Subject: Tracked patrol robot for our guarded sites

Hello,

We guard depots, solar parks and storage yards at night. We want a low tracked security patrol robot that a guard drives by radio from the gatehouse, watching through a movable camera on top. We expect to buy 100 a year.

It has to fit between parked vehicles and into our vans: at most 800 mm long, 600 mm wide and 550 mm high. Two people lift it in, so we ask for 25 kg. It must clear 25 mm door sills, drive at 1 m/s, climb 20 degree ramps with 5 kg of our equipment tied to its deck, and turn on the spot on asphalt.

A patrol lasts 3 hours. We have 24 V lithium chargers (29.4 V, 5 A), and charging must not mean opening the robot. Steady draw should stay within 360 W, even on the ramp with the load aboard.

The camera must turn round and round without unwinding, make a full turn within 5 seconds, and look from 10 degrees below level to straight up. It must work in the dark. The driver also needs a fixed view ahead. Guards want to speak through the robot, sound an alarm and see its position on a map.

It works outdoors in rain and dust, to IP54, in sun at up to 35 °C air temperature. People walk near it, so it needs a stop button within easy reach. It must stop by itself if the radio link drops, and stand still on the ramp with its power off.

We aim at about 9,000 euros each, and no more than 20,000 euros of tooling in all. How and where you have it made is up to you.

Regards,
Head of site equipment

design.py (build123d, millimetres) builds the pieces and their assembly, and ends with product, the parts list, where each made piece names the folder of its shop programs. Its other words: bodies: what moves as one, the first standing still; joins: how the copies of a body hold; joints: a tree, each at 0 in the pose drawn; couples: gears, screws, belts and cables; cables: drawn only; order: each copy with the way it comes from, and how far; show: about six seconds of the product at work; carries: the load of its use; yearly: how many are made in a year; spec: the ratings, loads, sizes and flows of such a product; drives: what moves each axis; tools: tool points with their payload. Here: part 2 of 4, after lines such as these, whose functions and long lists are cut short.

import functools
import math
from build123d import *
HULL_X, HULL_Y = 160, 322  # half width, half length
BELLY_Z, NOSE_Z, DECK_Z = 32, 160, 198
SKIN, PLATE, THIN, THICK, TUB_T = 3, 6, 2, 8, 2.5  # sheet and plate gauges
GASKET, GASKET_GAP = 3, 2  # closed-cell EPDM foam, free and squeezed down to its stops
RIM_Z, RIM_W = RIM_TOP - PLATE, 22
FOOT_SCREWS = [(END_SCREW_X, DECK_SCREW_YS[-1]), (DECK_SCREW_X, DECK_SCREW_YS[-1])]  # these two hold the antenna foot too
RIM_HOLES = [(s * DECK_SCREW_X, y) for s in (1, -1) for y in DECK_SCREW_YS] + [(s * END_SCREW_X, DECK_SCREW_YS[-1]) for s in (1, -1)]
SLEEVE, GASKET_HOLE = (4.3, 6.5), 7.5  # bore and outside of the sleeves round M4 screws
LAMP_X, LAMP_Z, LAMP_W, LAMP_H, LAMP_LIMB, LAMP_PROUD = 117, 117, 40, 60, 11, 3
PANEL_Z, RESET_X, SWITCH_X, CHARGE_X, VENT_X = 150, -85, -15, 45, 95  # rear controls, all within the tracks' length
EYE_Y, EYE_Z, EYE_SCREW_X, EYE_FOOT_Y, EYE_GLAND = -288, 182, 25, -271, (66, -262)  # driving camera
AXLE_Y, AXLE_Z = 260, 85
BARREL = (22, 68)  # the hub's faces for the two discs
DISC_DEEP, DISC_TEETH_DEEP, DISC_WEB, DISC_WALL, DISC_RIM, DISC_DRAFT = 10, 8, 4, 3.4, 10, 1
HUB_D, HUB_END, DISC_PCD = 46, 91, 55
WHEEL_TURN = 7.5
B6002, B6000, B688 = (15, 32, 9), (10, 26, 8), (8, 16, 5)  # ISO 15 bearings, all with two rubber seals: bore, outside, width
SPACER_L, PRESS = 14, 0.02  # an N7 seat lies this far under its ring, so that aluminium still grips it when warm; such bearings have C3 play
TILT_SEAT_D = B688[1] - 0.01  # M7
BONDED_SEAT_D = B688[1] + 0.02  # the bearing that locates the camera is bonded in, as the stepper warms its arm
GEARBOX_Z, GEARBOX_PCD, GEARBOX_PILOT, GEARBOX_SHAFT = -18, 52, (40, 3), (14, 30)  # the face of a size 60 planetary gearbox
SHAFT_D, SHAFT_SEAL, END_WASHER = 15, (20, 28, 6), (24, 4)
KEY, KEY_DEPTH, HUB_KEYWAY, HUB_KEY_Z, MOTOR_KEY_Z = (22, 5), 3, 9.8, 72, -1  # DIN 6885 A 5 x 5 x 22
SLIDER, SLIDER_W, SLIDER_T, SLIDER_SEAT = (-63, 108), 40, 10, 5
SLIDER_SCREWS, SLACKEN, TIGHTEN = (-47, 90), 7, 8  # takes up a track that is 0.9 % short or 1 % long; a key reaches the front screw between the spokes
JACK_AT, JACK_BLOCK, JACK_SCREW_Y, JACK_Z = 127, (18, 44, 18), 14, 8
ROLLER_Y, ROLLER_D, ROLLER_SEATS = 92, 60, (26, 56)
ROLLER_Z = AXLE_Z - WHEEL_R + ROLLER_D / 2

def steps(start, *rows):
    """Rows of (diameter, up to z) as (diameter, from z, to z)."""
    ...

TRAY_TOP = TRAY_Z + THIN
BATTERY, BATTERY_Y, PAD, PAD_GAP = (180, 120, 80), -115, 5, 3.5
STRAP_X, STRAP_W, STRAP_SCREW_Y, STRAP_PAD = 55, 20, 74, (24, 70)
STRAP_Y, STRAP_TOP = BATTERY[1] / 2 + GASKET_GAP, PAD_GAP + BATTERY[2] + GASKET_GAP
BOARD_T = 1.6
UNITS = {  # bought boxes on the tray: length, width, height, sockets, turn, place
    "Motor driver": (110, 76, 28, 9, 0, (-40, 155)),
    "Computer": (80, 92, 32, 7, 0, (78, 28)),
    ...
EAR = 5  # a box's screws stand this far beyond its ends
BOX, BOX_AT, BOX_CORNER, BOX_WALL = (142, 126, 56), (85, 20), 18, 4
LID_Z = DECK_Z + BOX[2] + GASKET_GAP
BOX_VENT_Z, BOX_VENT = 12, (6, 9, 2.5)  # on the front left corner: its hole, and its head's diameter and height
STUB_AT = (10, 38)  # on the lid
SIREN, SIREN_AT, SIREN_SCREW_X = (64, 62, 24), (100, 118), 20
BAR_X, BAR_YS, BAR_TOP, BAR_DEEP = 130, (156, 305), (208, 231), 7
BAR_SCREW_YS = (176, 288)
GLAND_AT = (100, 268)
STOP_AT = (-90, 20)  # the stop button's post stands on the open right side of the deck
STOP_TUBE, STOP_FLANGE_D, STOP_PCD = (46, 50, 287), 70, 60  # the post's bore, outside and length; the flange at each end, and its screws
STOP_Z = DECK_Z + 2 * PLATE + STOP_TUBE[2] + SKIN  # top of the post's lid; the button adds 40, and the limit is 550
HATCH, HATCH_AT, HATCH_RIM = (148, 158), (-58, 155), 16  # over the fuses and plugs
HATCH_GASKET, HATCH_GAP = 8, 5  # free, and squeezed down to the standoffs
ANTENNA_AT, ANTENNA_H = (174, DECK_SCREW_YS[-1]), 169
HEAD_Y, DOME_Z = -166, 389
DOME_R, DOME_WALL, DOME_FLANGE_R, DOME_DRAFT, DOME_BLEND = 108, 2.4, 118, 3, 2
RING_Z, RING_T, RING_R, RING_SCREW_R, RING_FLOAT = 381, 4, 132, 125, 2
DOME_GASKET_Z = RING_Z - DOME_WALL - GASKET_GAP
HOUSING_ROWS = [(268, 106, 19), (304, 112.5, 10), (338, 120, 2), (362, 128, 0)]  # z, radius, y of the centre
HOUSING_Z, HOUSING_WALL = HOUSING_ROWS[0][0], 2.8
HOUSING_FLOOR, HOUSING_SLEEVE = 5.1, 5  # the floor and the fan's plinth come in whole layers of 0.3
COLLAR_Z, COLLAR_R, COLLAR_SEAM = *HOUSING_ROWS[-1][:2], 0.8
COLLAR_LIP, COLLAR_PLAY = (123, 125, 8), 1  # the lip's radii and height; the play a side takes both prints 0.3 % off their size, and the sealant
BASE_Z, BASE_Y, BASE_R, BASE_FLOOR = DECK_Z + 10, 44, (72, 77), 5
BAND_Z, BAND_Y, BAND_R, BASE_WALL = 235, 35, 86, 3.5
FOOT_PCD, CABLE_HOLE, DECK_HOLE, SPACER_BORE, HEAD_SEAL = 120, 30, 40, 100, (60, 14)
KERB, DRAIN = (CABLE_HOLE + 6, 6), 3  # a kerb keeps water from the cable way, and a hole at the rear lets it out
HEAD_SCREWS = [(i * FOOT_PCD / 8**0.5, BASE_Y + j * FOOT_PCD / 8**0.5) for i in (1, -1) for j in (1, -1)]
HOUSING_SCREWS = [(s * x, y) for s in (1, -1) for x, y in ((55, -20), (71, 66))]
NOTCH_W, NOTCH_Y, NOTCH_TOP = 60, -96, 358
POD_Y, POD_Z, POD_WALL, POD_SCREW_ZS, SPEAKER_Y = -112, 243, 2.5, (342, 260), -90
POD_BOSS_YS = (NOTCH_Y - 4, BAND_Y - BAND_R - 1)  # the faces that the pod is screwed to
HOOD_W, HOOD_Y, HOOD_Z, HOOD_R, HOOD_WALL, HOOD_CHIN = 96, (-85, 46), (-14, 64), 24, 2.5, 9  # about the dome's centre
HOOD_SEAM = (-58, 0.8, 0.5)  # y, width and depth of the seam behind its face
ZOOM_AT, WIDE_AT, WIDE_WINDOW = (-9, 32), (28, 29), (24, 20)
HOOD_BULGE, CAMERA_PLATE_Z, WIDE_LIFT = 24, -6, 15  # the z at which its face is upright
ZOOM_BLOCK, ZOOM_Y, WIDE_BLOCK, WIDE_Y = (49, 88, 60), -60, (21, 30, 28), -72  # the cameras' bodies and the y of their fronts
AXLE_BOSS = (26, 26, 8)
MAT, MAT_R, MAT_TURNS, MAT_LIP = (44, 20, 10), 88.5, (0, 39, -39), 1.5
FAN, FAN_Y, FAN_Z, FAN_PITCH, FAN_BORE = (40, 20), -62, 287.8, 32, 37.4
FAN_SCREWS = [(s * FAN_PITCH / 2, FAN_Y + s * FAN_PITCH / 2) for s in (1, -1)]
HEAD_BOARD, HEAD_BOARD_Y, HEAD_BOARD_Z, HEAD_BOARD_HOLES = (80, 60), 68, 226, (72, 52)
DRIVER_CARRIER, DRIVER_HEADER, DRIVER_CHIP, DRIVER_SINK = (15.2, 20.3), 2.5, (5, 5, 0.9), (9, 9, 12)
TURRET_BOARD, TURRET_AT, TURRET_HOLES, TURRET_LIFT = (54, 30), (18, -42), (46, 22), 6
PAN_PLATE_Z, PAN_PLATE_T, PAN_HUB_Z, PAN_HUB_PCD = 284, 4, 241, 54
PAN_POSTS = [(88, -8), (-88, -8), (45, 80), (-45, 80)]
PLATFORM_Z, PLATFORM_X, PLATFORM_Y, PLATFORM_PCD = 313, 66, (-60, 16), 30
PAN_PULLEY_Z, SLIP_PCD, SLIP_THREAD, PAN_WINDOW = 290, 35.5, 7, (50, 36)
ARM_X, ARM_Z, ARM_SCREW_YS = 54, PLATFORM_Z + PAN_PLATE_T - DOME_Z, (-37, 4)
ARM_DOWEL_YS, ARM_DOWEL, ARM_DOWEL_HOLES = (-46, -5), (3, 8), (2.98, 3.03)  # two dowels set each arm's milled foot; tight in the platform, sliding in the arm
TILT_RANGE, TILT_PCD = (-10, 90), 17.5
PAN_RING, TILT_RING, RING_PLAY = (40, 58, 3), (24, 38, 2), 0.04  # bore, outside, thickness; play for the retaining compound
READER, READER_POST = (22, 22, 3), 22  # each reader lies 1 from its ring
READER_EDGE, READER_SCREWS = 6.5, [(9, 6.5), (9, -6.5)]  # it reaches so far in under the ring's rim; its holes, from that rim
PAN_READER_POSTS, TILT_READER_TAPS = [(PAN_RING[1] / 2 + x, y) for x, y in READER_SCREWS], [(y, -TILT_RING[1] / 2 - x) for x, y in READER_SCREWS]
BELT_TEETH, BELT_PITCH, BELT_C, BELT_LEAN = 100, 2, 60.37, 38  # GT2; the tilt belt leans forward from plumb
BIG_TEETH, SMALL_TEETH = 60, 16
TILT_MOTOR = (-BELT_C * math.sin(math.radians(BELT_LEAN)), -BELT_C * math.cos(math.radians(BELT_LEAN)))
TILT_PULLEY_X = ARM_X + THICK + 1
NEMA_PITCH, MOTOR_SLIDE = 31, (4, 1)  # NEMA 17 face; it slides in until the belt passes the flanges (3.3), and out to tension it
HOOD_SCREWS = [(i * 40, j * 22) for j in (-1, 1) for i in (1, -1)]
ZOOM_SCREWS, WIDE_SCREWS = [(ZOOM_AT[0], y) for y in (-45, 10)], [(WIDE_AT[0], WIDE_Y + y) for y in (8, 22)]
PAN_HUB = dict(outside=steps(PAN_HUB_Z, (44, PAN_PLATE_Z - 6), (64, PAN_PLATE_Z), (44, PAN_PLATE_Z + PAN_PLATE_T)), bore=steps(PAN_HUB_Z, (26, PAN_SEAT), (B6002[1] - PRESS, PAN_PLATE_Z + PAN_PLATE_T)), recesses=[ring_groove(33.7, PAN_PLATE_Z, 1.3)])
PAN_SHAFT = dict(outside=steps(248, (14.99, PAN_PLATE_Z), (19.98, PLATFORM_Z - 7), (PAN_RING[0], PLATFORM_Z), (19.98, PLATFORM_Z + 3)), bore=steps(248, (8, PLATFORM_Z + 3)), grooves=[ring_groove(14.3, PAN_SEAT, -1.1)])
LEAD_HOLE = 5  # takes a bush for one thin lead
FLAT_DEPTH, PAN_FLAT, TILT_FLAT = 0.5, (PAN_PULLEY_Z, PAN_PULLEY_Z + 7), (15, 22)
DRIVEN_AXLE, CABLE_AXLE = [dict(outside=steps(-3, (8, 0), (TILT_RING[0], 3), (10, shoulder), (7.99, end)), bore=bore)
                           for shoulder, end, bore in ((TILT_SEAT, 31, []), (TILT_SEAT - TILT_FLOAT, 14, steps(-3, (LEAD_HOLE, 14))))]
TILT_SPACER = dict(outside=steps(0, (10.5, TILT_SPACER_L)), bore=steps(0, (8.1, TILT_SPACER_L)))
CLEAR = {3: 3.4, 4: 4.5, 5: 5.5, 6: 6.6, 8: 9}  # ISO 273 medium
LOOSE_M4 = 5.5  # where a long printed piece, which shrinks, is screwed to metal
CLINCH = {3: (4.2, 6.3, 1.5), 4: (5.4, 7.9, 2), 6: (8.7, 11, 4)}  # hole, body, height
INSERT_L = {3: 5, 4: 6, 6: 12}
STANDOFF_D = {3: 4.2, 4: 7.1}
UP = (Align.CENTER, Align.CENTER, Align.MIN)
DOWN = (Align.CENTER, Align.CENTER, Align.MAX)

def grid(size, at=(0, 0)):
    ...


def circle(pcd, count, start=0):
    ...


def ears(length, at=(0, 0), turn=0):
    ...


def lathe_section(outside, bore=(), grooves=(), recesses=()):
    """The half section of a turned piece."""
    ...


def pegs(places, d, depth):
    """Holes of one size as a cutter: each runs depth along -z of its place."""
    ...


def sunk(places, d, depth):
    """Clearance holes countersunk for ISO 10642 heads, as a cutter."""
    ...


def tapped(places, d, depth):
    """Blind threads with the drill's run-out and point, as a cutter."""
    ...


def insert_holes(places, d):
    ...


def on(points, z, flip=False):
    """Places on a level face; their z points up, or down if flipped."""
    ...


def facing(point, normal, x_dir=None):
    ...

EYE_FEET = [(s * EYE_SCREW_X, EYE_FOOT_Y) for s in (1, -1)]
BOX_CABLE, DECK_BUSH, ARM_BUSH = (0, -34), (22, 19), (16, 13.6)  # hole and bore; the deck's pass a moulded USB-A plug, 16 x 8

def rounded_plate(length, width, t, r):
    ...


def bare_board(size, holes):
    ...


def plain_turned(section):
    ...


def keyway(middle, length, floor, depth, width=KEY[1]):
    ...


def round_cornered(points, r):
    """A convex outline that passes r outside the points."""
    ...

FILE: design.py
BAR_FEET, BAR_THREAD = [facing((y, 0, THICK / 2), (0, -1, 0)) for y in BAR_SCREW_YS], 8.5


def make_deck_bar():
    """Slanted tie-down bar, drawn flat: x is the robot's y, y the height above the deck."""
    (a, b), (foot, leg) = BAR_YS, BAR_SCREW_YS
    top = lambda y: BAR_TOP[0] - DECK_Z + (y - a) * (BAR_TOP[1] - BAR_TOP[0]) / (b - a)
    under = lambda y: (y, top(y) - BAR_DEEP)
    with BuildPart() as bar:
        with BuildSketch() as outline:
            Polygon((a, 0), (foot + 10, 0), under(foot + 10), under(leg - 6), (leg - 6, 0), (leg + 6, 0), under(leg + 6), under(b), (b, top(b)), (a, top(a)), align=None)
            fillet(outline.vertices().filter_by_position(Axis.Y, 1, 50), 2)
        extrude(amount=THICK)
        add(tapped(BAR_FEET, 4, BAR_THREAD), mode=Mode.SUBTRACT)
    return bar.part


def make_stop_post():
    return flat_ring(*STOP_TUBE)


def make_stop_post_flange():
    """One is welded to each end of the post."""
    with BuildPart() as flange:
        add(flat_ring(STOP_TUBE[0], STOP_FLANGE_D, PLATE))
        add(pegs(on(circle(STOP_PCD, 4, 45), PLATE), 4, PLATE), mode=Mode.SUBTRACT)
    return flange.part


def make_stop_post_lid():
    with BuildPart() as lid:
        add(flat_ring(22.3, STOP_FLANGE_D, SKIN))
        add(pegs(on(circle(STOP_PCD, 4, 45), SKIN), CLEAR[4], SKIN), mode=Mode.SUBTRACT)
    return lid.part


FOOT_HOLES = [(x - ANTENNA_AT[0], 0) for x, _ in FOOT_SCREWS]


def make_antenna_foot():
    with BuildPart() as foot:
        with BuildSketch():
            Circle(23)
            with Locations((FOOT_HOLES[0][0] / 2, 0)):
                SlotCenterToCenter(-FOOT_HOLES[0][0], RIM_W - 2)
        extrude(amount=THICK)
        add(pegs(on(FOOT_HOLES, THICK), CLEAR[4], THICK), mode=Mode.SUBTRACT)
        add(sunk(on([(0, 0)], 0, flip=True), 6, THICK), mode=Mode.SUBTRACT)
    return foot.part


# ---------------------------------------------------------------- camera head
def make_head_spacer():
    with BuildPart() as spacer:
        with Locations((0, BASE_Y)):
            Cylinder(BASE_R[0] - 2, BASE_Z - DECK_Z, align=UP)
            Cylinder(SPACER_BORE / 2, BASE_Z - DECK_Z, align=UP, mode=Mode.SUBTRACT)
        add(pegs(on(HEAD_SCREWS, BASE_Z - DECK_Z), CLEAR[6], BASE_Z - DECK_Z), mode=Mode.SUBTRACT)
    return spacer.part


def make_head_seal():
    """Squeezed between deck and base, it keeps rain out of the cable way and the cables off the deck's edge."""
    return flat_ring(CABLE_HOLE, *HEAD_SEAL)


def make_base_gasket():
    return flat_ring(2 * (BAND_R - BASE_WALL), 2 * BAND_R, GASKET)


def base_body(inset, floor=0.0):
    with BuildPart() as body:
        with Locations((0, BASE_Y, BASE_Z + floor)):
            Cone(BASE_R[0] - inset, BASE_R[1] - inset - 0.3, BAND_Z - BASE_Z, align=UP)
        with Locations((0, BAND_Y, BAND_Z + floor)):
            Cylinder(BAND_R - inset, HOUSING_Z - GASKET_GAP - BAND_Z, align=UP)
    return body.part


SPEAKER_HOLE = (15, POD_Z + 13)  # x and z of the loudspeaker's lead
POD_SCREWS = [facing((0, y, z), (0, -1, 0)) for y, z in zip(POD_BOSS_YS, POD_SCREW_ZS)]


def make_head_base():
    with BuildPart() as base:
        add(base_body(0))
        add(base_body(BASE_WALL, BASE_FLOOR), mode=Mode.SUBTRACT)
        with Locations(*on(HOUSING_SCREWS, HOUSING_Z - GASKET_GAP)):
            Cylinder(6.5, 12, align=DOWN)
            Cylinder(4.5, GASKET_GAP, align=UP)  # the gasket's stops
        with Locations(*on(grid(HEAD_BOARD_HOLES, (0, HEAD_BOARD_Y)), HEAD_BOARD_Z)):
            Cylinder(4, HEAD_BOARD_Z - BASE_Z, align=DOWN)
        with Locations(POD_SCREWS[1]):
            Cylinder(5, 9, align=DOWN)
        with Locations(*on(HEAD_SCREWS, BASE_Z)):  # their inserts stand on the spacer, so the screws clamp metal only
            Cylinder(7.5, INSERT_L[6] + 4, align=UP)
        with Locations((0, BASE_Y, BASE_Z + BASE_FLOOR)):
            Cylinder(KERB[0] / 2, KERB[1], align=UP)
        add(insert_holes(on(HOUSING_SCREWS, HOUSING_Z), 4), mode=Mode.SUBTRACT)
        add(insert_holes(on(grid(HEAD_BOARD_HOLES, (0, HEAD_BOARD_Y)), HEAD_BOARD_Z) + POD_SCREWS[1:], 3), mode=Mode.SUBTRACT)
        add(insert_holes(on(HEAD_SCREWS, BASE_Z, flip=True), 6), mode=Mode.SUBTRACT)
        add(pegs(on([(0, BASE_Y)], BASE_Z, flip=True), CABLE_HOLE, BASE_FLOOR + KERB[1]), mode=Mode.SUBTRACT)
        add(pegs([facing((0, BASE_Y + BASE_R[1], BASE_Z + BASE_FLOOR + DRAIN / 2 - 0.5), (0, 1, 0))], DRAIN, 12), mode=Mode.SUBTRACT)
        add(pegs([facing((SPEAKER_HOLE[0], BAND_Y - BAND_R - 1, SPEAKER_HOLE[1]), (0, -1, 0))], LEAD_HOLE, 9), mode=Mode.SUBTRACT)
    return base.part


def notch(grow, y, back):
    """The arched recess for the pod, from y forward or back."""
    with BuildPart() as cutter:
        with BuildSketch(Plane.XZ.offset(-y)) as arch:
            with Locations((0, POD_Z - grow)):
                Rectangle(NOTCH_W + 2 * grow, NOTCH_TOP - POD_Z + 2 * grow, align=(Align.CENTER, Align.MIN))
            fillet(arch.vertices().group_by(Axis.Y)[-1], 14 + grow)
            fillet(arch.vertices().group_by(Axis.Y)[0], 5 + grow)
        extrude(amount=-back)
    return cutter.part


@functools.cache
def housing_body(inset):
    with BuildPart() as body:
        for z, r, y in HOUSING_ROWS:
            with BuildSketch(Plane.XY.offset(z)):
                with Locations((0, y)):
                    Circle(r - inset)
        loft()
        add(notch(inset, NOTCH_Y + inset, -60), mode=Mode.SUBTRACT)
    return body.part


MATS = [Pos(0, HOUSING_ROWS[0][2], HOUSING_Z + MAT_LIP) * Rot(0, 0, turn) * Pos(0, -MAT_R) for turn in MAT_TURNS]


def make_filter_mat():
    """Open-cell foam; it is pinched and pushed up past the lips of its cage."""
    return rounded_plate(*MAT, 2)


def make_head_housing():
    floor, (inner, outer), top = HOUSING_Z + HOUSING_FLOOR, COLLAR_LIP[:2], COLLAR_Z + COLLAR_LIP[2]
    with BuildPart() as room:
        add(housing_body(HOUSING_WALL))
        split(bisect_by=Plane.XY.offset(floor))
        Cylinder(inner, COLLAR_Z + 1, align=UP, mode=Mode.INTERSECT)  # the wall thickens under the lip
    with BuildPart() as housing:
        add(housing_body(0))
        add(room.part, mode=Mode.SUBTRACT)
        with BuildSketch(Plane.XZ):  # the lip that the collar is bonded over, with its lead-in
            Polygon((inner, COLLAR_Z), (outer, COLLAR_Z), (outer, top - 1), (outer - 1, top), (inner, top), align=None)
        revolve(axis=Axis.Z)
        with BuildSketch(Plane.XZ):  # the seam under the collar takes the sealant's bead
            Polygon((COLLAR_R - COLLAR_SEAM, COLLAR_Z), (COLLAR_R + COLLAR_SEAM, COLLAR_Z - 2 * COLLAR_SEAM), (COLLAR_R + COLLAR_SEAM, COLLAR_Z), align=None)
        revolve(axis=Axis.Z, mode=Mode.SUBTRACT)
        with Locations((0, BAND_Y, HOUSING_Z)):  # the pan hub and motor hang through the floor
            add(rounded_plate(72, 126, HOUSING_FLOOR, 15), mode=Mode.SUBTRACT)
            add(rounded_plate(2 * PAN_WINDOW[0] + 20, 26, HOUSING_FLOOR, 10), mode=Mode.SUBTRACT)
        with Locations(*on(PAN_POSTS, PAN_PLATE_Z)):
            Cylinder(6, PAN_PLATE_Z - floor, align=DOWN)
        with Locations(POD_SCREWS[0]):
            Cylinder(5, 6, align=DOWN)
        with Locations((0, FAN_Y, HOUSING_Z)):  # the fan's plinth
            add(rounded_plate(FAN[0] + 4, FAN[0] + 4, FAN_Z - HOUSING_Z, 6))
        with Locations(*MATS):
            add(rounded_plate(MAT[0] + 5, MAT[1] + 5, MAT[2] + 2, 4))
            add(make_filter_mat(), mode=Mode.SUBTRACT)
            Box(MAT[0] - 4, MAT[1] - 1, MAT_LIP, align=DOWN, mode=Mode.SUBTRACT)
        with Locations(*MATS[1:]):
            Box(MAT[0] - 6, MAT[1] - 4, MAT[2] + 2, align=UP, mode=Mode.SUBTRACT)
        add(pegs(on([(0, FAN_Y)], FAN_Z), FAN_BORE, FAN_Z - HOUSING_Z - MAT_LIP - MAT[2]), mode=Mode.SUBTRACT)
        add(insert_holes(on(FAN_SCREWS, FAN_Z), 3), mode=Mode.SUBTRACT)
        add(insert_holes(on(PAN_POSTS, PAN_PLATE_Z), 4), mode=Mode.SUBTRACT)
        add(pegs(POD_SCREWS[:1], 4, 5.4), mode=Mode.SUBTRACT)
        add(pegs(on(HOUSING_SCREWS, floor), SLEEVE[1] + 0.3, HOUSING_FLOOR), mode=Mode.SUBTRACT)
    return housing.part


def make_head_collar():
    """The band round the housing's top, with the seat for the dome's gasket."""
    rebate, seat, under = COLLAR_LIP[1] + COLLAR_PLAY, DOME_FLANGE_R + 1, RING_Z - 9
    with BuildPart() as collar:
        with BuildSketch(Plane.XZ):
            Polygon((rebate, COLLAR_Z), (COLLAR_R, COLLAR_Z), (RING_R - 0.5, RING_Z), (seat, RING_Z), (seat, DOME_GASKET_Z), (DOME_R - 1, DOME_GASKET_Z), (DOME_R - 1, under + 2), (seat, under), (rebate, under), align=None)
        revolve(axis=Axis.Z)
        add(insert_holes(on(circle(2 * RING_SCREW_R, 6), RING_Z), 3), mode=Mode.SUBTRACT)
    return collar.part


POD_SEAT = 3.5  # under each screw's head


def make_front_pod():
    play = 0.5
    with BuildPart() as pod:
        add(notch(-play, POD_Y, 70))
        fillet(pod.faces().sort_by(Axis.Y)[0].edges(), 3)
        add(notch(-play - POD_WALL, POD_Y + POD_WALL, 80), mode=Mode.SUBTRACT)
        add(housing_body(-play).moved(Pos(0, 0, -play)), mode=Mode.SUBTRACT)
        with Locations((0, BAND_Y, BAND_Z)):
            Cylinder(BAND_R + play, HOUSING_Z - BAND_Z, align=UP, mode=Mode.SUBTRACT)
        for place, y in zip(POD_SCREWS, POD_BOSS_YS):
            with Locations(place):
                Cylinder(5.5, y - POD_Y - 1, align=UP)
                Cylinder(CLEAR[3] / 2, POD_SEAT, align=UP, mode=Mode.SUBTRACT)
            with Locations(place * Pos(0, 0, POD_SEAT)):
                Cylinder(3.5, y - POD_Y, align=UP, mode=Mode.SUBTRACT)
        with BuildSketch(Plane.XY.offset(POD_Z)):  # slots for sound and for air in the underside
            with Locations((0, SPEAKER_Y)), GridLocations(5, 0, 5, 1):
                SlotOverall(20, 2.4, rotation=90)
            with Locations((0, FAN_Y)), GridLocations(5.5, 0, 9, 1):
                SlotOverall(15, 3, rotation=90)
            with Locations((0, SPEAKER_Y)), GridLocations(44, 0, 2, 1):
                SlotOverall(32, 4, rotation=90)
        extrude(amount=play + POD_WALL, mode=Mode.SUBTRACT)
    return pod.part


def dome_room(r, z):
    """Half section of the dome's inside or outside, down to z: a sphere that runs out in a drafted skirt."""
    a = math.radians(DOME_DRAFT)
    touch = (r * math.cos(a), r * math.sin(a))
    foot = (touch[0] + (touch[1] - z) * math.tan(a), z)
    with BuildSketch(Plane.XZ) as section:
        with BuildLine():
            Polyline((0, r), (0, z), foot, touch)
            RadiusArc(touch, (0, r), -r)
        make_face()
    return section.sketch


def dome_solid(r, flange_top, flange_r, flange_t, blend):
    with BuildPart() as solid:
        revolve(dome_room(r, flange_top), axis=Axis.Z)
        with Locations((0, 0, flange_top)):
            Cylinder(flange_r, flange_t, align=DOWN)
        fillet(solid.edges().filter_by(GeomType.CIRCLE).filter_by_position(Axis.Z, flange_top - 0.01, flange_top + 0.01).sort_by(SortBy.RADIUS)[0], blend)
    return solid.part


def make_dome():
    """A bought camera dome, moulded in polished tools and hard-coated."""
    top = RING_Z - DOME_Z
    with BuildPart() as dome:
        add(dome_solid(DOME_R, top, DOME_FLANGE_R, DOME_WALL, DOME_BLEND))
        add(dome_solid(DOME_R - DOME_WALL, top - DOME_WALL, DOME_FLANGE_R + 5, 5, DOME_BLEND + DOME_WALL), mode=Mode.SUBTRACT)
    return dome.part


def flat_ring(bore, outside, t):
    with BuildPart() as ring:
        Cylinder(outside / 2, t, align=UP)
        Cylinder(bore / 2, t, align=UP, mode=Mode.SUBTRACT)
    return ring.part


def make_dome_gasket():
    return flat_ring(2 * (DOME_R + 2), 2 * DOME_FLANGE_R + 1, GASKET)


def make_dome_ring():
    with BuildPart() as ring:
        add(flat_ring(2 * (DOME_R + 3), 2 * RING_R, RING_T))
        with BuildSketch():  # the printed collar shrinks and swells against the ring
            with PolarLocations(RING_SCREW_R, 6):
                SlotCenterToCenter(RING_FLOAT, CLEAR[3])
        extrude(amount=RING_T, mode=Mode.SUBTRACT)
    return ring.part


def make_pan_tilt_board():
    return bare_board(HEAD_BOARD, HEAD_BOARD_HOLES)


def make_turret_board():
    return bare_board(TURRET_BOARD, TURRET_HOLES)


def motor_slots(turn):
    """NEMA 17 face, slotted along the belt; turn points at the large pulley."""
    with BuildSketch() as slots:
        with Locations(*circle(MOTOR_SLIDE[0] - MOTOR_SLIDE[1], 1, turn)):
            SlotCenterToCenter(sum(MOTOR_SLIDE), 22.4, rotation=turn)
            with Locations(*grid((NEMA_PITCH, NEMA_PITCH))):
                SlotCenterToCenter(sum(MOTOR_SLIDE), CLEAR[3], rotation=turn)
    return slots.sketch


def make_pan_plate():
    with BuildPart() as plate:
        with BuildSketch():
            add(round_cornered([PAN_POSTS[1], (-20, -26), (20, -26), PAN_POSTS[0], PAN_POSTS[2], PAN_POSTS[3]], 7))
            with Locations((0, BELT_C)):
                add(motor_slots(-90), mode=Mode.SUBTRACT)
        extrude(amount=PAN_PLATE_T)
        for points, d in (([(0, 0)], 44.3), (PAN_POSTS, LOOSE_M4), (circle(PAN_HUB_PCD, 4, 45), CLEAR[4]), (PAN_READER_POSTS, STANDOFF_D[3]), ([(s * PAN_WINDOW[0], PAN_WINDOW[1]) for s in (1, -1)], 24)):
            add(pegs(on(points, PAN_PLATE_T), d, PAN_PLATE_T), mode=Mode.SUBTRACT)
    return plate.part


def make_pan_hub():
    with BuildPart() as hub:
        revolve(lathe_section(**PAN_HUB), axis=Axis.Z)
        add(pegs(on(circle(PAN_HUB_PCD, 4, 45), PAN_PLATE_Z), 4, 6), mode=Mode.SUBTRACT)
        add(tapped(on(circle(SLIP_PCD, 3), PAN_HUB_Z, flip=True), 3, SLIP_THREAD), mode=Mode.SUBTRACT)
    return hub.part


def flat(d, span):
    """A set screw's flat on +x, as a cutter."""
    with BuildPart() as cutter:
        with Locations((d / 2 - FLAT_DEPTH, 0, span[0])):
            Box(2, d, span[1] - span[0], align=(Align.MIN, Align.CENTER, Align.MIN))
    return cutter.part


def make_pan_shaft():
    with BuildPart() as shaft:
        revolve(lathe_section(**PAN_SHAFT), axis=Axis.Z)
        add(pegs(on(circle(PLATFORM_PCD, 4, 45), PLATFORM_Z), 4, 7), mode=Mode.SUBTRACT)
        add(flat(20, PAN_FLAT), mode=Mode.SUBTRACT)
    return shaft.part


ARM_SCREWS, ARM_DOWELS = [[(s * (ARM_X + THICK / 2), y) for s in (1, -1) for y in ys] for ys in (ARM_SCREW_YS, ARM_DOWEL_YS)]


def make_pan_platform():
    with BuildPart() as platform:
        with BuildSketch():
            with Locations((0, sum(PLATFORM_Y) / 2)):
                RectangleRounded(2 * PLATFORM_X, PLATFORM_Y[1] - PLATFORM_Y[0], 6)
            Circle(22)
            Circle(10.1, mode=Mode.SUBTRACT)
        extrude(amount=PAN_PLATE_T)
        for points, d in ((circle(PLATFORM_PCD, 4, 45) + ARM_SCREWS, CLEAR[4]), (ARM_DOWELS, ARM_DOWEL_HOLES[0]), (grid(TURRET_HOLES, TURRET_AT), STANDOFF_D[3])):
            add(pegs(on(points, PAN_PLATE_T), d, PAN_PLATE_T), mode=Mode.SUBTRACT)
    return platform.part


def stop_pin_at(tilt, along):
    """Where a 3 mm pin touches the hood's lower edge at that tilt."""
    a, out = math.radians(tilt), 1.5 - HOOD_Z[0]
    return (-out * math.sin(a) - along * math.cos(a), along * math.sin(a) - out * math.cos(a))


STOP_PINS = [stop_pin_at(TILT_RANGE[0] - 1, 50), stop_pin_at(TILT_RANGE[1] + 1, -20)]
PIN_HOLE, PIN_DRILL = 3.02, 2.8  # room for retaining compound; the drill before the reamer
ARM_FEET, ARM_PINS = [[facing((y, ARM_Z, THICK / 2), (0, -1, 0)) for y in ys] for ys in (ARM_SCREW_YS, ARM_DOWEL_YS)]
ARM_THREAD, ARM_PIN_DEPTH, ARM_BORE, ARM_SPAN = 7.5, 5.5, 13, (-59, 12)


def tilt_arm(seat_z, seat_d):
    """Drawn flat about the tilt axis: x is the robot's y. The bearing's seat begins at seat_z."""
    front, r = ARM_SPAN
    with BuildPart() as arm:
        with BuildSketch() as outline:
            Polygon((front, ARM_Z), (r, ARM_Z), (r, 0), (-r, 0), (-r, -r), (-18, -15), (front, -21), align=None)
            fillet(outline.vertices().filter_by_position(Axis.Y, -30, -1), 3)
            Circle(r)
            Circle(ARM_BORE / 2, mode=Mode.SUBTRACT)
        extrude(amount=THICK)
        with Locations((0, 0, seat_z)):
            Cylinder(seat_d / 2, B688[2], align=UP, mode=Mode.SUBTRACT)
        add(tapped(ARM_FEET, 4, ARM_THREAD), mode=Mode.SUBTRACT)
        add(pegs(ARM_PINS, ARM_DOWEL_HOLES[1], ARM_PIN_DEPTH), mode=Mode.SUBTRACT)
        add(pegs(ARM_PINS, PIN_DRILL, ARM_PIN_DEPTH + 1), mode=Mode.SUBTRACT)
    return arm.part


def make_motor_arm():
    with BuildPart() as arm:
        add(tilt_arm(THICK - B688[2], BONDED_SEAT_D))
        with BuildSketch():
            with Locations(TILT_MOTOR):
                add(motor_slots(90 - BELT_LEAN))
        extrude(amount=THICK, mode=Mode.SUBTRACT)
        add(pegs(on(TILT_READER_TAPS, THICK), 3, THICK), mode=Mode.SUBTRACT)
    return arm.part


def make_stop_arm():
    with BuildPart() as arm:
        add(tilt_arm(0, TILT_SEAT_D))
        add(pegs(on([TILT_MOTOR], THICK), ARM_BUSH[0], THICK), mode=Mode.SUBTRACT)  # the camera's cable passes here
        add(pegs(on(STOP_PINS, THICK), PIN_HOLE, THICK), mode=Mode.SUBTRACT)
    return arm.part


def tilt_axle(section):
    with BuildPart() as axle:
        revolve(lathe_section(**section), axis=Axis.Z)
        add(pegs(on(circle(TILT_PCD, 3, 90), 3), CLEAR[3], 3), mode=Mode.SUBTRACT)
    return axle.part


def make_cable_axle():
    return tilt_axle(CABLE_AXLE)


def make_driven_axle():
    with BuildPart() as axle:
        add(tilt_axle(DRIVEN_AXLE))
        add(flat(8, TILT_FLAT), mode=Mode.SUBTRACT)
    return axle.part


def make_tilt_spacer():
    return plain_turned(TILT_SPACER)


HOOD_SIDES = [facing((s * HOOD_W / 2, 0, 0), (s, 0, 0), (0, s, 0)) for s in (1, -1)]
AXLE_SCREWS = [side * p for side in HOOD_SIDES for p in on(circle(TILT_PCD, 3, 90), 0)]
HOOD_FLOOR = CAMERA_PLATE_Z + SKIN
WIDE_FLOOR = HOOD_FLOOR + WIDE_LIFT


def hood_body(inset):
    front, rear, low, top, bulge = HOOD_Y[0] + inset, HOOD_Y[1] - inset, HOOD_Z[0], HOOD_Z[1] - inset, HOOD_BULGE
    with BuildPart() as body:
        with BuildSketch(Plane.YZ) as side:
            with BuildLine():
                Polyline((front + HOOD_CHIN, low), (rear, low), (rear, top), (front, top), (front, bulge))
                TangentArc((front, bulge), (front + HOOD_CHIN, low), tangent=(0, -1))
            make_face()
            fillet(side.vertices().group_by(Axis.Y)[-1], HOOD_R + 2 - inset)
        extrude(amount=HOOD_W / 2 - inset, both=True)
        fillet([edge for face in body.faces().filter_by(Axis.X) for edge in face.edges() if edge.center().Z > low + 1], HOOD_R - inset)
    return body.part


def hood_seam():
    y, _, depth = HOOD_SEAM
    with BuildSketch(Plane.XZ.offset(-y)) as seam:
        with Locations((0, HOOD_Z[1] - HOOD_W)):
            Rectangle(HOOD_W + 2, 2 * HOOD_W + 2)
            RectangleRounded(HOOD_W - 2 * depth, 2 * (HOOD_W - depth), HOOD_R - depth, mode=Mode.SUBTRACT)
    return seam.sketch

def make_camera_hood():
    with BuildPart() as hood:
        add(hood_body(0))
        add(hood_body(HOOD_WALL), mode=Mode.SUBTRACT)
        extrude(hood_seam(), amount=-HOOD_SEAM[1], mode=Mode.SUBTRACT)
        with BuildSketch(Plane.XZ.offset(-HOOD_Y[1])):  # air slots in its back
            with Locations((0, 19)), GridLocations(7, 0, 6, 1):
                SlotOverall(32, 3.5, rotation=90)
        extrude(amount=HOOD_WALL, mode=Mode.SUBTRACT)
        with Locations(*[side * Pos(0, 2) for side in HOOD_SIDES]):
            Box(*AXLE_BOSS, align=DOWN)
        with Locations(*on(HOOD_SCREWS, HOOD_FLOOR)):
            Box(11.6, 13.6, 10, align=UP)
        with BuildSketch(Plane.XZ.offset(-HOOD_Y[0])):
            with Locations(ZOOM_AT):
                Circle(21)
            with Locations(WIDE_AT):
                RectangleRounded(*WIDE_WINDOW, 3)
        extrude(amount=-HOOD_R, mode=Mode.SUBTRACT)
        add(pegs(HOOD_SIDES, 8.3, AXLE_BOSS[2]), mode=Mode.SUBTRACT)
        add(insert_holes(AXLE_SCREWS + on(HOOD_SCREWS, HOOD_FLOOR, flip=True), 3), mode=Mode.SUBTRACT)
    return hood.part


def make_camera_plate():
    inset = HOOD_WALL + 0.5
    with BuildPart() as plate:
        with BuildSketch() as outline:
            with Locations((0, (sum(HOOD_Y) + HOOD_CHIN) / 2)):
                RectangleRounded(HOOD_W - 2 * inset, HOOD_Y[1] - HOOD_Y[0] - HOOD_CHIN - 2 * inset, HOOD_R)
            with Locations((26, 0)):  # lets the fan's air into the hood
                RectangleRounded(16, 44, 5, mode=Mode.SUBTRACT)
            with Locations((HOOD_W / 2, 0), (-HOOD_W / 2, 0)):  # clears the axles' bosses
                RectangleRounded(2 * AXLE_BOSS[2] + 2, AXLE_BOSS[0] + 2, 1.5, mode=Mode.SUBTRACT)
            fillet([corner for side in (0, -1) for corner in outline.vertices().group_by(Axis.X)[side].sort_by(Axis.Y)[1:3]], 1.5)
        extrude(amount=SKIN)
        add(sunk(on(HOOD_SCREWS + ZOOM_SCREWS + WIDE_SCREWS, 0, flip=True), 3, SKIN), mode=Mode.SUBTRACT)
    return plate.part


# ---------------------------------------------------------------- standard parts
KEY_SIZE = {3: 2, 4: 2.5, 5: 3, 6: 4, 8: 5}  # hexagon sockets of button and countersunk heads


@functools.cache
def make_screw(kind, d, length):
    """ISO 4762 "cap", ISO 7380 "button", ISO 10642 "sunk" or ISO 4026 "set"."""
    key, top = {"cap": (KEY_SIZE[d] + (1 if d > 4 else 0.5), d), "button": (KEY_SIZE[d], 0.55 * d), "sunk": (KEY_SIZE[d], 0), "set": (d / 2, 0)}[kind]
    with BuildPart() as screw:
        Cylinder(d / 2, length, align=DOWN)
        chamfer(screw.edges().group_by(Axis.Z)[0], 0.1 * d)
        if kind == "cap":
            Cylinder({3: 5.5, 4: 7, 5: 8.5, 6: 10}[d] / 2, d, align=UP)
            chamfer(screw.edges().group_by(Axis.Z)[-1], 0.08 * d)
        elif kind == "button":
            r = {3: 5.7, 4: 7.6, 6: 10.5}[d] / 2
            with BuildSketch(Plane.XZ):
                with BuildLine():
                    Polyline((0.39 * d, top), (0, top), (0, 0), (r, 0), (r, 0.08 * d))
                    RadiusArc((r, 0.08 * d), (0.39 * d, top), -1.1 * d)
                make_face()
            revolve(axis=Axis.Z)
        elif kind == "sunk":
            Cone(d / 2, 1.12 * d, 0.62 * d, align=DOWN)
        with BuildSketch(Plane.XY.offset(top)):
            RegularPolygon(key / 2, 6, major_radius=False)
        extrude(amount=-0.42 * d, mode=Mode.SUBTRACT)
    return screw.part


def make_nut(d, across, height):
    with BuildPart() as nut:
        with BuildSketch():
            RegularPolygon(across / 2, 6, major_radius=False)
            Circle(d / 2, mode=Mode.SUBTRACT)
        extrude(amount=height)
    return nut.part


def make_hexagon_bolt(d, length, across, height):
    """ISO 4017"""
    with BuildPart() as bolt:
        with BuildSketch():
            RegularPolygon(across / 2, 6, major_radius=False)
        extrude(amount=height)
        Cylinder(d / 2, length, align=DOWN)
        chamfer(bolt.edges().group_by(Axis.Z)[0], 0.1 * d)
    return bolt.part


WASHER = {3: (7, 0.5), 4: (9, 0.8), 6: (12, 1.6)}  # outside and thickness, as ISO 7089


def make_washer_screw(kind, d, length):
    """ISO 10644: a screw with a captive plain washer, which lies on z = 0."""
    outside, t = WASHER[d]
    with BuildPart() as screw:
        Cylinder(outside / 2, t, align=UP)
        with Locations((0, 0, t)):
            add(make_screw(kind, d, length))
    return screw.part


def make_end_washer():
    with BuildPart() as washer:
        Cylinder(END_WASHER[0] / 2, END_WASHER[1], align=UP)
        add(sunk(on([(0, 0)], END_WASHER[1]), 6, END_WASHER[1]), mode=Mode.SUBTRACT)
    return washer.part


def make_clinch_nut(d):
    shank, body, height = CLINCH[d]
    with BuildPart() as nut:
        Cylinder(body / 2, height, align=UP)
        Cylinder(shank / 2, 0.9, align=DOWN)
        Cylinder(d / 2, 20, mode=Mode.SUBTRACT)
    return nut.part


BLIND_NUT = {4: (3, 5.2, 11.2, 7.1), 6: (5, 7.8, 14.3, 7.8)}  # PEM B: height of the body, barrel, length, thread
BLIND_THREAD = 5  # in a blind standoff


def make_blind_nut(d):
    (shank, body, _), (height, barrel, length, depth) = CLINCH[d], BLIND_NUT[d]
    with BuildPart() as nut:
        Cylinder(body / 2, height, align=UP)
        Cylinder(shank / 2, 0.9, align=DOWN)
        with Locations((0, 0, -0.9)):
            Cylinder(barrel / 2, length, align=UP)
            Cylinder(d / 2, depth + 1.5, align=UP, mode=Mode.SUBTRACT)
    return nut.part


def make_standoff(d, length, blind=False):
    """Self-clinching; the hexagon head, which sinks flush into the sheet and locks it there, is left out"""
    with BuildPart() as standoff:
        Cylinder(STANDOFF_D[d] / 2, length, align=UP)
        with Locations((0, 0, blind * (length - BLIND_THREAD))):
            Cylinder(d / 2, length, align=UP, mode=Mode.SUBTRACT)
    return standoff.part


def make_insert(d):
    with BuildPart() as insert:
        Cylinder(d / 2 + 0.5, INSERT_L[d], align=DOWN)
        Cylinder(d / 2, INSERT_L[d], align=DOWN, mode=Mode.SUBTRACT)
    return insert.part


def make_inner_ring(bore, outside, width):
    with BuildPart() as ring:
        add(flat_ring(bore, bore + 0.32 * (outside - bore), width))
        chamfer(ring.edges().filter_by(GeomType.CIRCLE).group_by(SortBy.RADIUS)[0], 0.3)
    return ring.part


def make_outer_ring(bore, outside, width):
    with BuildPart() as ring:
        add(flat_ring(bore + 0.32 * (outside - bore) + 0.5, outside, width))
        chamfer(ring.edges().filter_by(GeomType.CIRCLE).group_by(SortBy.RADIUS)[-1], 0.3)
    return ring.part


def make_o_ring(bore, cord=1.5):
    with BuildPart() as ring:
        Torus((bore + cord) / 2, cord / 2)
    return ring.part


def make_shaft_circlip(groove, t, lug, back, gap):
    """DIN 471"""
    r = groove / 2
    with BuildPart() as ring:
        with BuildSketch():
            with Locations((0, 0.2 * back)):
                Circle(r + 0.8 * back)
            with Locations((0, -0.6 * r)):
                Rectangle(gap + 1.8 * lug, r + lug, align=(Align.CENTER, Align.MAX))
            Circle(r + lug, mode=Mode.INTERSECT)
            Circle(r, mode=Mode.SUBTRACT)
            Rectangle(gap, r + 2 * lug, align=(Align.CENTER, Align.MAX), mode=Mode.SUBTRACT)
            with Locations(*[(s * (gap + 0.9 * lug) / 2, -r - 0.3 * lug) for s in (1, -1)]):
                Circle(0.2 * lug, mode=Mode.SUBTRACT)
        extrude(amount=t)
    return ring.part


def make_bore_circlip(groove=33.7, t=1.2, lug=5.4, back=3.2, gap=6.6):
    """DIN 472"""
    r = groove / 2
    with BuildPart() as ring:
        with BuildSketch():
            Circle(r)
            with Locations((0, -0.2 * back)):
                Circle(r - 0.8 * back, mode=Mode.SUBTRACT)
            with Locations((0, lug - r)):
                Rectangle(gap + 2 * lug, lug, align=(Align.CENTER, Align.MAX))
            Circle(r, mode=Mode.INTERSECT)
            Rectangle(gap, r, align=(Align.CENTER, Align.MAX), mode=Mode.SUBTRACT)
            with Locations(*[(s * (gap / 2 + 2.3), lug - r - 2) for s in (1, -1)]):
                Circle(1.25, mode=Mode.SUBTRACT)
        extrude(amount=t)
    return ring.part


def make_key():
    with BuildPart() as key:
        with BuildSketch():
            SlotOverall(*KEY)
        extrude(amount=KEY[1])
    return key.part


def make_shaft_seal(d, outside, w):
    r, h = d / 2, (outside - d) / 2
    case = [(0.93, 0), (1, 0.1), (1, 0.9), (0.93, 1), (0.76, 1), (0.72, 0.95), (0.72, 0.28)]
    lip = [(0.3, 0.28), (0.25, 0.42), (0.3, 0.56), (0.4, 0.62), (0.36, 0.88), (0.23, 0.95), (0, 0.72), (0.205, 0.28), (0.22, 0)]
    with BuildPart() as seal:
        with BuildSketch(Plane.XZ):
            Polygon(*[(r + a * h, b * w) for a, b in case], *[(r + a * w, b * w) for a, b in lip], align=None)
        revolve(axis=Axis.Z)
    return seal.part


def make_dowel(d, length):
    return plain_turned(dict(outside=steps(0, (d, length))))


def make_cable_bush(length, hole, bore, grip=0.04):
    """Its collar lies on z = 0. Its barbs are drawn as a shank a little larger than the hole"""
    with BuildPart() as bush:
        Cylinder(hole / 2 + 1.25, 1.2, align=UP)
        Cylinder(hole / 2 + grip, length, align=DOWN)
        Cylinder(bore / 2, 40, mode=Mode.SUBTRACT)
    return bush.part


# ---------------------------------------------------------------- bought units
GEARMOTOR = steps(0, (60, -50), (60, -108), (52, -131), (38, -140))  # gearbox, motor, brake, encoder


def gearmotor_stage(k):
    """One length of the gearmotor, with its socket on +y behind the gearbox."""
    d, front, back = GEARMOTOR[k]
    with BuildPart() as stage:
        with Locations((0, 0, front)):
            Cylinder(d / 2, front - back, align=DOWN)
        chamfer(stage.edges().filter_by(GeomType.CIRCLE), 0.6)
        if k:
            with Locations((0, d / 2, (front + back) / 2)):
                Box(14 if k == 1 else 9, 1 if k == 1 else 9, 8)
                Box(11 if k == 1 else 6, 10, 5, align=(Align.CENTER, Align.MIN, Align.CENTER), mode=Mode.SUBTRACT)
    return stage.part


def make_gearbox():
    with BuildPart() as box:
        add(gearmotor_stage(0))
        Cylinder(GEARBOX_PILOT[0] / 2, GEARBOX_PILOT[1], align=UP)
        add(pegs(on(circle(GEARBOX_PCD, 4, 45), 0), 5, 10), mode=Mode.SUBTRACT)
        Cylinder(GEARBOX_SHAFT[0] / 2 + 0.1, 20, mode=Mode.SUBTRACT)
    return box.part


def make_gearbox_shaft():
    with BuildPart() as shaft:
        add(plain_turned(dict(outside=steps(-10, GEARBOX_SHAFT))))
        add(keyway(MOTOR_KEY_Z - GEARBOX_Z, KEY[0], GEARBOX_SHAFT[0] / 2 - KEY_DEPTH, KEY[1], KEY[1] - PRESS), mode=Mode.SUBTRACT)  # DIN 6885, P9: the key is tight
    return shaft.part


def make_stepper():
    with BuildPart() as motor:
        for side, corner, top, length in ((42.3, 4.5, 0, 8), (42.1, 6, -8, 17), (42.3, 4.5, -25, 9)):
            with BuildSketch(Plane.XY.offset(top)) as section:
                Rectangle(side, side)
                chamfer(section.vertices(), corner)
            extrude(amount=-length)
        Cylinder(11, 2, align=UP)
        with Locations((22, 0, -29)):  # the lead's socket
            Box(6, 16, 8)
            Box(6, 13, 5, align=(Align.MIN, Align.CENTER, Align.CENTER), mode=Mode.SUBTRACT)
        add(pegs(on(grid((NEMA_PITCH, NEMA_PITCH)), 0), 3, 4.5), mode=Mode.SUBTRACT)
        Cylinder(2.6, 14, mode=Mode.SUBTRACT)
    return motor.part


def make_stepper_shaft():
    with BuildPart() as shaft:
        add(plain_turned(dict(outside=steps(-7, (5, 24)))))
        add(flat(5, (7, 24)), mode=Mode.SUBTRACT)
    return shaft.part


def make_stepper_driver():
    """A driver module on two pin headers, with a finned heat sink on its chip. The pins are left out"""
    width, length = DRIVER_CARRIER
    chip_z = DRIVER_HEADER + BOARD_T
    sink_z = chip_z + DRIVER_CHIP[2]
    with BuildPart() as driver:
        with GridLocations(width - DRIVER_HEADER, 0, 2, 1):
            Box(DRIVER_HEADER, length, DRIVER_HEADER, align=UP)
        for z, size in ((DRIVER_HEADER, (width, length, BOARD_T)), (chip_z, DRIVER_CHIP), (sink_z, DRIVER_SINK)):
            with Locations((0, 0, z)):
                Box(*size, align=UP)
        with Locations((0, 0, sink_z + DRIVER_SINK[2])), GridLocations(2.75, 0, 3, 1):
            Box(2, DRIVER_SINK[1], DRIVER_SINK[2] - 2, align=DOWN, mode=Mode.SUBTRACT)
    return driver.part


BIG_R, SMALL_R = [n * BELT_PITCH / (2 * math.pi) for n in (BIG_TEETH, SMALL_TEETH)]
BELT_SLANT = math.asin((BIG_R - SMALL_R) / BELT_C)
BELT_RUN = BELT_C * math.cos(BELT_SLANT)
BELT_LAND, PULLEY_FACE, BIG_HUB, SMALL_HUB = 0.254, 7, 7, 6


def belt_point(s, h):
    """The point s along the loop, clockwise from the top of the large pulley, and h outside the pitch line."""
    a, wrap = BELT_SLANT, SMALL_R * (math.pi - 2 * BELT_SLANT)
    if s < BELT_RUN:
        return (BIG_R + h) * math.sin(a) + s * math.cos(a), (BIG_R + h) * math.cos(a) - s * math.sin(a)
    if (s := s - BELT_RUN) < wrap:
        t = math.pi / 2 - a - s / SMALL_R
        return BELT_C + (SMALL_R + h) * math.cos(t), (SMALL_R + h) * math.sin(t)
    if (s := s - wrap) < BELT_RUN:
        return BELT_C + (SMALL_R + h) * math.sin(a) - s * math.cos(a), -(SMALL_R + h) * math.cos(a) - s * math.sin(a)
    t = a - math.pi / 2 - (s - BELT_RUN) / BIG_R
    return (BIG_R + h) * math.cos(t), (BIG_R + h) * math.sin(t)


def make_belt():
    tooth = [(-0.62, 0), (-0.3, 0.7), (0.3, 0.7), (0.62, 0)]
    inside = [belt_point((k + 0.5) * BELT_PITCH + u, -BELT_LAND - depth) for k in range(BELT_TEETH) for u, depth in tooth]
    back = 0.376
    (x1, y1), (x2, y2) = belt_point(0, back), belt_point(BELT_RUN, back)
    with BuildPart() as belt:
        with BuildSketch():
            with BuildLine():
                Line((x1, y1), (x2, y2))
                ThreePointArc((x2, y2), (BELT_C + SMALL_R + back, 0), (x2, -y2))
                Line((x2, -y2), (x1, -y1))
                ThreePointArc((x1, -y1), (-BIG_R - back, 0), (x1, y1))
            make_face()
            Polygon(*inside[::-1], align=None, mode=Mode.SUBTRACT)
        extrude(amount=3, both=True)
    return belt.part


def make_pulley(teeth, bore, hub_d, hub_l, screw, phase=0.0):
    """GT2 pulley with two flanges and a set screw's hole on +x; phase turns its teeth."""
    r = teeth * BELT_PITCH / (2 * math.pi) - BELT_LAND
    with BuildPart() as pulley:
        Cylinder(hub_d / 2, hub_l, align=UP)
        with Locations((0, 0, hub_l), (0, 0, hub_l + 1 + PULLEY_FACE)):
            Cylinder(r + 1.7, 1, align=UP)
        with BuildSketch(Plane.XY.offset(hub_l + 1)):
            Circle(r)
            with PolarLocations(r, teeth, phase):
                Polygon((0.3, 0.75), (-0.75, 0.42), (-0.75, -0.42), (0.3, -0.75), align=None, mode=Mode.SUBTRACT)
        extrude(amount=PULLEY_FACE)
        Cylinder(bore / 2, 40, mode=Mode.SUBTRACT)
        add(pegs([facing((hub_d / 2, 0, hub_l / 2), (1, 0, 0))], screw, hub_d / 2), mode=Mode.SUBTRACT)
    return pulley.part


BIG_PHASE = 90 - math.degrees(BELT_SLANT) + 180 / BIG_TEETH
SMALL_PHASE = 90 - math.degrees(BELT_SLANT + (BELT_PITCH / 2 - BELT_RUN) / SMALL_R)


def make_slip_ring():
    with BuildPart() as stator:
        Cylinder(22, 2.5, align=DOWN)
        Cylinder(11, 21.5, align=DOWN)
        add(pegs(on(circle(SLIP_PCD, 3), 0), CLEAR[3], 2.5), mode=Mode.SUBTRACT)
        Cylinder(4.1, 10, align=DOWN, mode=Mode.SUBTRACT)
    return stator.part


def make_slip_ring_rotor():
    return plain_turned(dict(outside=steps(-10, (7.8, 14))))


def make_encoder_ring(bore, outside, t):
    return flat_ring(bore + RING_PLAY, outside, t)


def make_encoder_reader():
    """It stands on z = 0 and reads upward; the ring's rim passes over its origin, with the ring's centre toward -x."""
    with BuildPart() as reader:
        with Locations((READER[0] / 2 - READER_EDGE, 0)):
            add(rounded_plate(*READER, 2))
        add(pegs(on(READER_SCREWS, READER[2]), 3.2, READER[2]), mode=Mode.SUBTRACT)
        add(pegs(on([(-READER_EDGE / 2, 0)], READER[2]), 3, 0.3), mode=Mode.SUBTRACT)  # marks the sensing spot
    return reader.part


def camera_block(at, size, front, floor, lens_d, lens_l, screws):
    """A camera module in the hood, about the dome's centre."""
    with BuildPart() as camera:
        with Locations((at[0], front, floor)):
            Box(*size, align=(Align.CENTER, Align.MIN, Align.MIN))
        chamfer(camera.edges().filter_by(Axis.Y), 1.5)
        with Locations(facing((at[0], front, at[1]), (0, -1, 0))):
            Cylinder(lens_d / 2, lens_l, align=UP)
        with Locations(facing((at[0], front - lens_l, at[1]), (0, -1, 0))):
            Cone(0.3 * lens_d, 0.44 * lens_d, 0.08 * lens_d, align=DOWN, mode=Mode.SUBTRACT)
        add(pegs(on(screws, floor, flip=True), 3, 6), mode=Mode.SUBTRACT)
    return camera.part


def make_zoom_camera():
    return camera_block(ZOOM_AT, ZOOM_BLOCK, ZOOM_Y, HOOD_FLOOR, 40, 12, ZOOM_SCREWS)


def make_wide_camera():
    return camera_block(WIDE_AT, WIDE_BLOCK, WIDE_Y, WIDE_FLOOR, 15, 6, WIDE_SCREWS)


def make_driving_camera():
    """Its back lies on z = 0."""
    with BuildPart() as camera:
        add(rounded_plate(84, 20, 20, 4))
        with Locations((28, 0, 20), (-28, 0, 20)):
            Cylinder(6.5, 3, align=UP)
        add(pegs(on([(x, 0) for x, _ in EYE_FEET], 0, flip=True), 3, 6), mode=Mode.SUBTRACT)
    return camera.part


def make_lamp_module():
    with BuildPart() as lamp:
        add(rounded_plate(LAMP_W + 6, LAMP_H + 8, 10, 4))
        add(rounded_plate(LAMP_W - 2, LAMP_H - 2, 6, 2), mode=Mode.SUBTRACT)  # the reflector
    return lamp.part


def make_loudspeaker():
    """Its rim lies on z = 0 and it faces down."""
    with BuildPart() as speaker:
        Cylinder(18, 2.5, align=UP)
        Cylinder(9, 5.5, align=UP)
        Cone(16, 6, 1.8, align=UP, mode=Mode.SUBTRACT)
    return speaker.part


def make_fan():
    """It draws from below; the corners are solid, for long screws."""
    side, height = FAN
    with BuildPart() as frame:
        add(rounded_plate(side, side, height, 3.5))
        Cylinder(FAN_BORE / 2, height, align=UP, mode=Mode.SUBTRACT)
        with Locations((0, 0, height)):
            Cylinder(11, 2.5, align=DOWN)
            with PolarLocations(side / 2 - 5, 4):
                Box(9, 3, 2.5, align=DOWN)
        add(pegs(on(grid((FAN_PITCH, FAN_PITCH)), height), 3.5, height), mode=Mode.SUBTRACT)
    return frame.part


def make_fan_rotor():
    with BuildPart() as rotor:
        with Locations((0, 0, 0.5)):
            Cylinder(11, FAN[1] - 3.3, align=UP)
        with Locations((0, 0, FAN[1] / 2 - 1)):
            with PolarLocations(13, 7):
                Box(8, 11, 0.8, rotation=(45, 0, 0))  # flat blades
    return rotor.part


def make_siren():
    with BuildPart() as siren:
        add(rounded_plate(*SIREN, 12))
        fillet(siren.edges().group_by(Axis.Z)[-1], 5)
        with Locations((0, SIREN[1] / 2, 11)), GridLocations(7, 0, 5, 1):  # its mouth faces the rear
            Box(3, 8, 10, mode=Mode.SUBTRACT)
        add(pegs(on([(s * SIREN_SCREW_X, 0) for s in (1, -1)], 0, flip=True), 4, 9), mode=Mode.SUBTRACT)
    return siren.part


def socket_xs(length, count):
    return [(k + 0.5) * length / count - length / 2 for k in range(count)]


def make_unit(length, width, height, sockets, *_):
    """A cased electronic unit with two ears, and keyed sockets in a row on top."""
    with BuildPart() as unit:
        add(rounded_plate(length, width, height, 2))
        add(rounded_plate(length + 4 * EAR, 14, THIN, 3))
        add(pegs(on(ears(length), THIN), CLEAR[3], THIN), mode=Mode.SUBTRACT)
        with Locations(*on([(x, 0) for x in socket_xs(length, sockets)], height)):
            Box(8, 12, 4, align=UP)
        with Locations(*on([(x, 0) for x in socket_xs(length, sockets)], height + 1)):
            Box(6, 10, 3, align=UP, mode=Mode.SUBTRACT)
        if width > 60:
            with Locations(*on([(0, s * y) for s in (1, -1) for y in range(14, width // 2 - 2, 6)], height)):  # cooling fins
                Box(length, 3, 5, align=DOWN, mode=Mode.SUBTRACT)
    return unit.part


BATTERY_POSTS = (-24, -8, 8, 22, 36)  # minus for the drives, minus for the electronics, plus, charge plus, charge minus


def make_battery():
    with BuildPart() as battery:
        Box(*BATTERY, align=UP)
        fillet(battery.edges(), 3)
        with Locations(*on([(x, BATTERY[1] / 2 - 12) for x in BATTERY_POSTS], BATTERY[2])):
            Box(11, 11, 4, align=UP)
    return battery.part


SEAL_RING, SEAL_GAP = 1.5, 1.2  # the flat rubber ring under each fitting's collar, free and squeezed


def make_stop_button():
    with BuildPart() as body:
        Cylinder(14.75, 11, align=UP)
        fillet(body.edges().group_by(Axis.Z)[-1], 1.2)
        Cylinder(11, 13, align=DOWN)
        add(pegs([Pos(0, 0, 11)], 18.3, 6), mode=Mode.SUBTRACT)
    return body.part


def make_stop_head():
    with BuildPart() as head:
        with Locations((0, 0, 20)):
            Cylinder(15, 19, align=UP)
        fillet(head.edges().group_by(Axis.Z)[-1], 9)
        with Locations((0, 0, 10)):
            Cylinder(9, 11, align=UP)
    return head.part


def make_stop_contacts():
    with BuildPart() as contacts:
        with Locations((0, 0, -13)):
            Box(29.5, 29.5, 6, align=DOWN)
        with Locations((5, 0, -19), (-5, 0, -19)):
            Box(9.7, 38, 28, align=DOWN)
    return contacts.part


def panel_fitting(thread, collar, collar_h, depth, hollow=0):
    """A round fitting that goes through the hull from outside."""
    with BuildPart() as fitting:
        Cylinder(collar / 2, collar_h, align=UP)
        chamfer(fitting.edges().group_by(Axis.Z)[-1], 0.8)
        Cylinder(thread / 2, 12, align=DOWN)
        Cylinder(thread / 2 - 1, depth, align=DOWN)
        if hollow:
            add(pegs([Pos(0, 0, collar_h)], hollow, 8), mode=Mode.SUBTRACT)
    return fitting.part


def make_box_vent():
    """Its shank has play for the sealant that it is bedded on."""
    hole, head, height = BOX_VENT
    with BuildPart() as vent:
        Cylinder(head / 2, height, align=UP)
        chamfer(vent.edges().group_by(Axis.Z)[-1], 0.8)
        Cylinder(hole / 2 - 0.2, 6, align=DOWN)
        Cylinder(hole / 4, 6, align=DOWN, mode=Mode.SUBTRACT)
    return vent.part


FEED_TOP, FEED_BOTTOM = 4, -7  # the floors of its two sockets


def make_feed_through():
    with BuildPart() as fitting:
        add(panel_fitting(12, 17, FEED_TOP + 8, 12, 8))
        add(pegs([Pos(0, 0, FEED_BOTTOM)], 8, 5), mode=Mode.SUBTRACT)
    return fitting.part


def make_switch_knob():
    with BuildPart() as knob:
        Cylinder(3.9, 8, align=DOWN)
        Cylinder(13, 4, align=UP)
        add(rounded_plate(8, 32, 11, 3.5))
    return knob.part


def make_satellite_antenna():
    with BuildPart() as antenna:
        Cylinder(13.5, 24, align=UP)
        fillet(antenna.edges(), 2)
    return antenna.part


def make_antenna_post():
    return plain_turned(dict(outside=steps(-14, (8, 0), (12, 11))))


def make_antenna_base():
    with BuildPart() as base:
        with BuildSketch(Plane.XZ) as section:
            Polygon((0, 0), (20, 0), (20, 7), (11, 20), (12, 32), (5, 38), (0, 38), align=None)
            fillet(section.vertices().filter_by_position(Axis.Y, 5, 35), 4)
        revolve(axis=Axis.Z)
        add(pegs(on([(0, 0)], 0, flip=True), 6, 11), mode=Mode.SUBTRACT)
    return base.part


def make_whip():
    return plain_turned(dict(outside=steps(38, (6, 110), (13, 138), (7, ANTENNA_H))))


# ---------------------------------------------------------------- places
SIDES = (1, -1)  # left, right


def axle(side, y, z=AXLE_Z):
    return facing((side * HULL_X, y, z), (side, 0, 0), (0, 1, 0))


def lift(z):
    return Pos(0, 0, z)


def within(frames, places):
    return [frame * place for frame in frames for place in places]


def pair(seat):
    """The two 6002 bearings of a shaft."""
    return [lift(seat), lift(seat + B6002[2] + SPACER_L)]


FLIP = Rot(180, 0, 0)
DRIVES = [facing((s * HULL_X, AXLE_Y, AXLE_Z), (s, 0, 0), (0, s, 0)) for s in SIDES]
IDLERS = [axle(s, -AXLE_Y) for s in SIDES]
SPROCKETS, IDLER_WHEELS = within(DRIVES, [Rot(0, 0, -WHEEL_TURN)]), within(IDLERS, [Rot(0, 0, WHEEL_TURN)])
WHEELS = SPROCKETS + IDLER_WHEELS
ROLLERS = [facing((s * HULL_X, y, ROLLER_Z), (s, 0, 0), (0, s, 0)) for s in SIDES for y in (-ROLLER_Y, ROLLER_Y)]
GEARMOTORS = within(DRIVES, [lift(GEARBOX_Z)])
DISCS = within(WHEELS, [lift(BARREL[0]) * FLIP, lift(BARREL[1])])
DISC_SEATS = within(DISCS, on(circle(DISC_PCD, 4, 45), DISC_WEB))
KEYS = [facing((d / 2 - KEY_DEPTH, 0, z), (1, 0, 0), (0, 0, 1)) for d, z in ((GEARBOX_SHAFT[0], MOTOR_KEY_Z), (SHAFT_D, HUB_KEY_Z))]
SLIDER_SEATS = within(IDLERS, on([(x, 0) for x in SLIDER_SCREWS], SLIDER_SEAT))
JACK_L, BLOCK_SEATS = 45, within(IDLERS, on([(JACK_AT, s * JACK_SCREW_Y) for s in SIDES], JACK_BLOCK[2]))
STRAPS = on([(s * STRAP_X, BATTERY_Y) for s in SIDES], TRAY_TOP)
STRAP_PADS = [lift(STRAP_TOP) * FLIP] + [facing((0, s * STRAP_Y, PAD_GAP + BATTERY[2] / 2), (0, -s, 0), (1, 0, 0)) for s in SIDES]
ON_TRAY = {name: Pos(*at, TRAY_TOP) * Rot(0, 0, turn) for name, (*_, turn, at) in UNITS.items()}
LAMPS = [facing((s * LAMP_X, TUB_T - HULL_Y, LAMP_Z), (0, -1, 0), (1, 0, 0)) for s in SIDES]
RESET, SWITCH, CHARGE, VENT = [facing((x, HULL_Y + SEAL_GAP, PANEL_Z), (0, 1, 0), (1, 0, 0)) for x in (RESET_X, SWITCH_X, CHARGE_X, VENT_X)]
STOP = Pos(*STOP_AT, STOP_Z + SEAL_GAP)
IN_TUB, UNDER_SKIN = [lift(-SEAL_GAP - t) * FLIP for t in (TUB_T, SKIN)]  # a fitting's nut
UNDER_COLLAR = lift(-(SEAL_GAP + SEAL_RING) / 2)  # and its seal
GLANDS = [Pos(*EYE_GLAND, NOSE_Z + SEAL_GAP), Pos(*GLAND_AT, DECK_Z + SEAL_GAP)]
ON_BOX = Pos(*BOX_AT, DECK_Z)
ON_LID = Pos(*BOX_AT, LID_Z + PLATE)
ON_POST = ON_LID * Pos(*STUB_AT, SEAL_GAP)
ON_FOOT = Pos(*ANTENNA_AT, DECK_Z + THICK)
ON_HATCH = Pos(*HATCH_AT, DECK_Z + HATCH_GAP)
DECK_SEATS = on([p for p in RIM_HOLES if p not in FOOT_SCREWS], DECK_Z)
FOOT_SEATS = on(FOOT_SCREWS, DECK_Z + THICK)
HEAD = Pos(0, HEAD_Y)
CENTRE = HEAD * lift(DOME_Z)
CABLE_SIDE, DRIVEN_SIDE = within([CENTRE], HOOD_SIDES)
BELT_MID = 1 + PULLEY_FACE / 2
BELT_TURNS = (90, BELT_LEAN - 90)
BIG_PULLEYS = [HEAD * lift(PAN_PULLEY_Z), DRIVEN_SIDE * lift(TILT_PULLEY_X - HOOD_W / 2)]
BELTS = [p * lift(BIG_HUB + BELT_MID) * Rot(0, 0, turn) for p, turn in zip(BIG_PULLEYS, BELT_TURNS)]
SMALL_PULLEYS = [p * Pos(BELT_C, 0, -SMALL_HUB - BELT_MID) * Rot(0, 0, SMALL_PHASE) for p in BELTS]
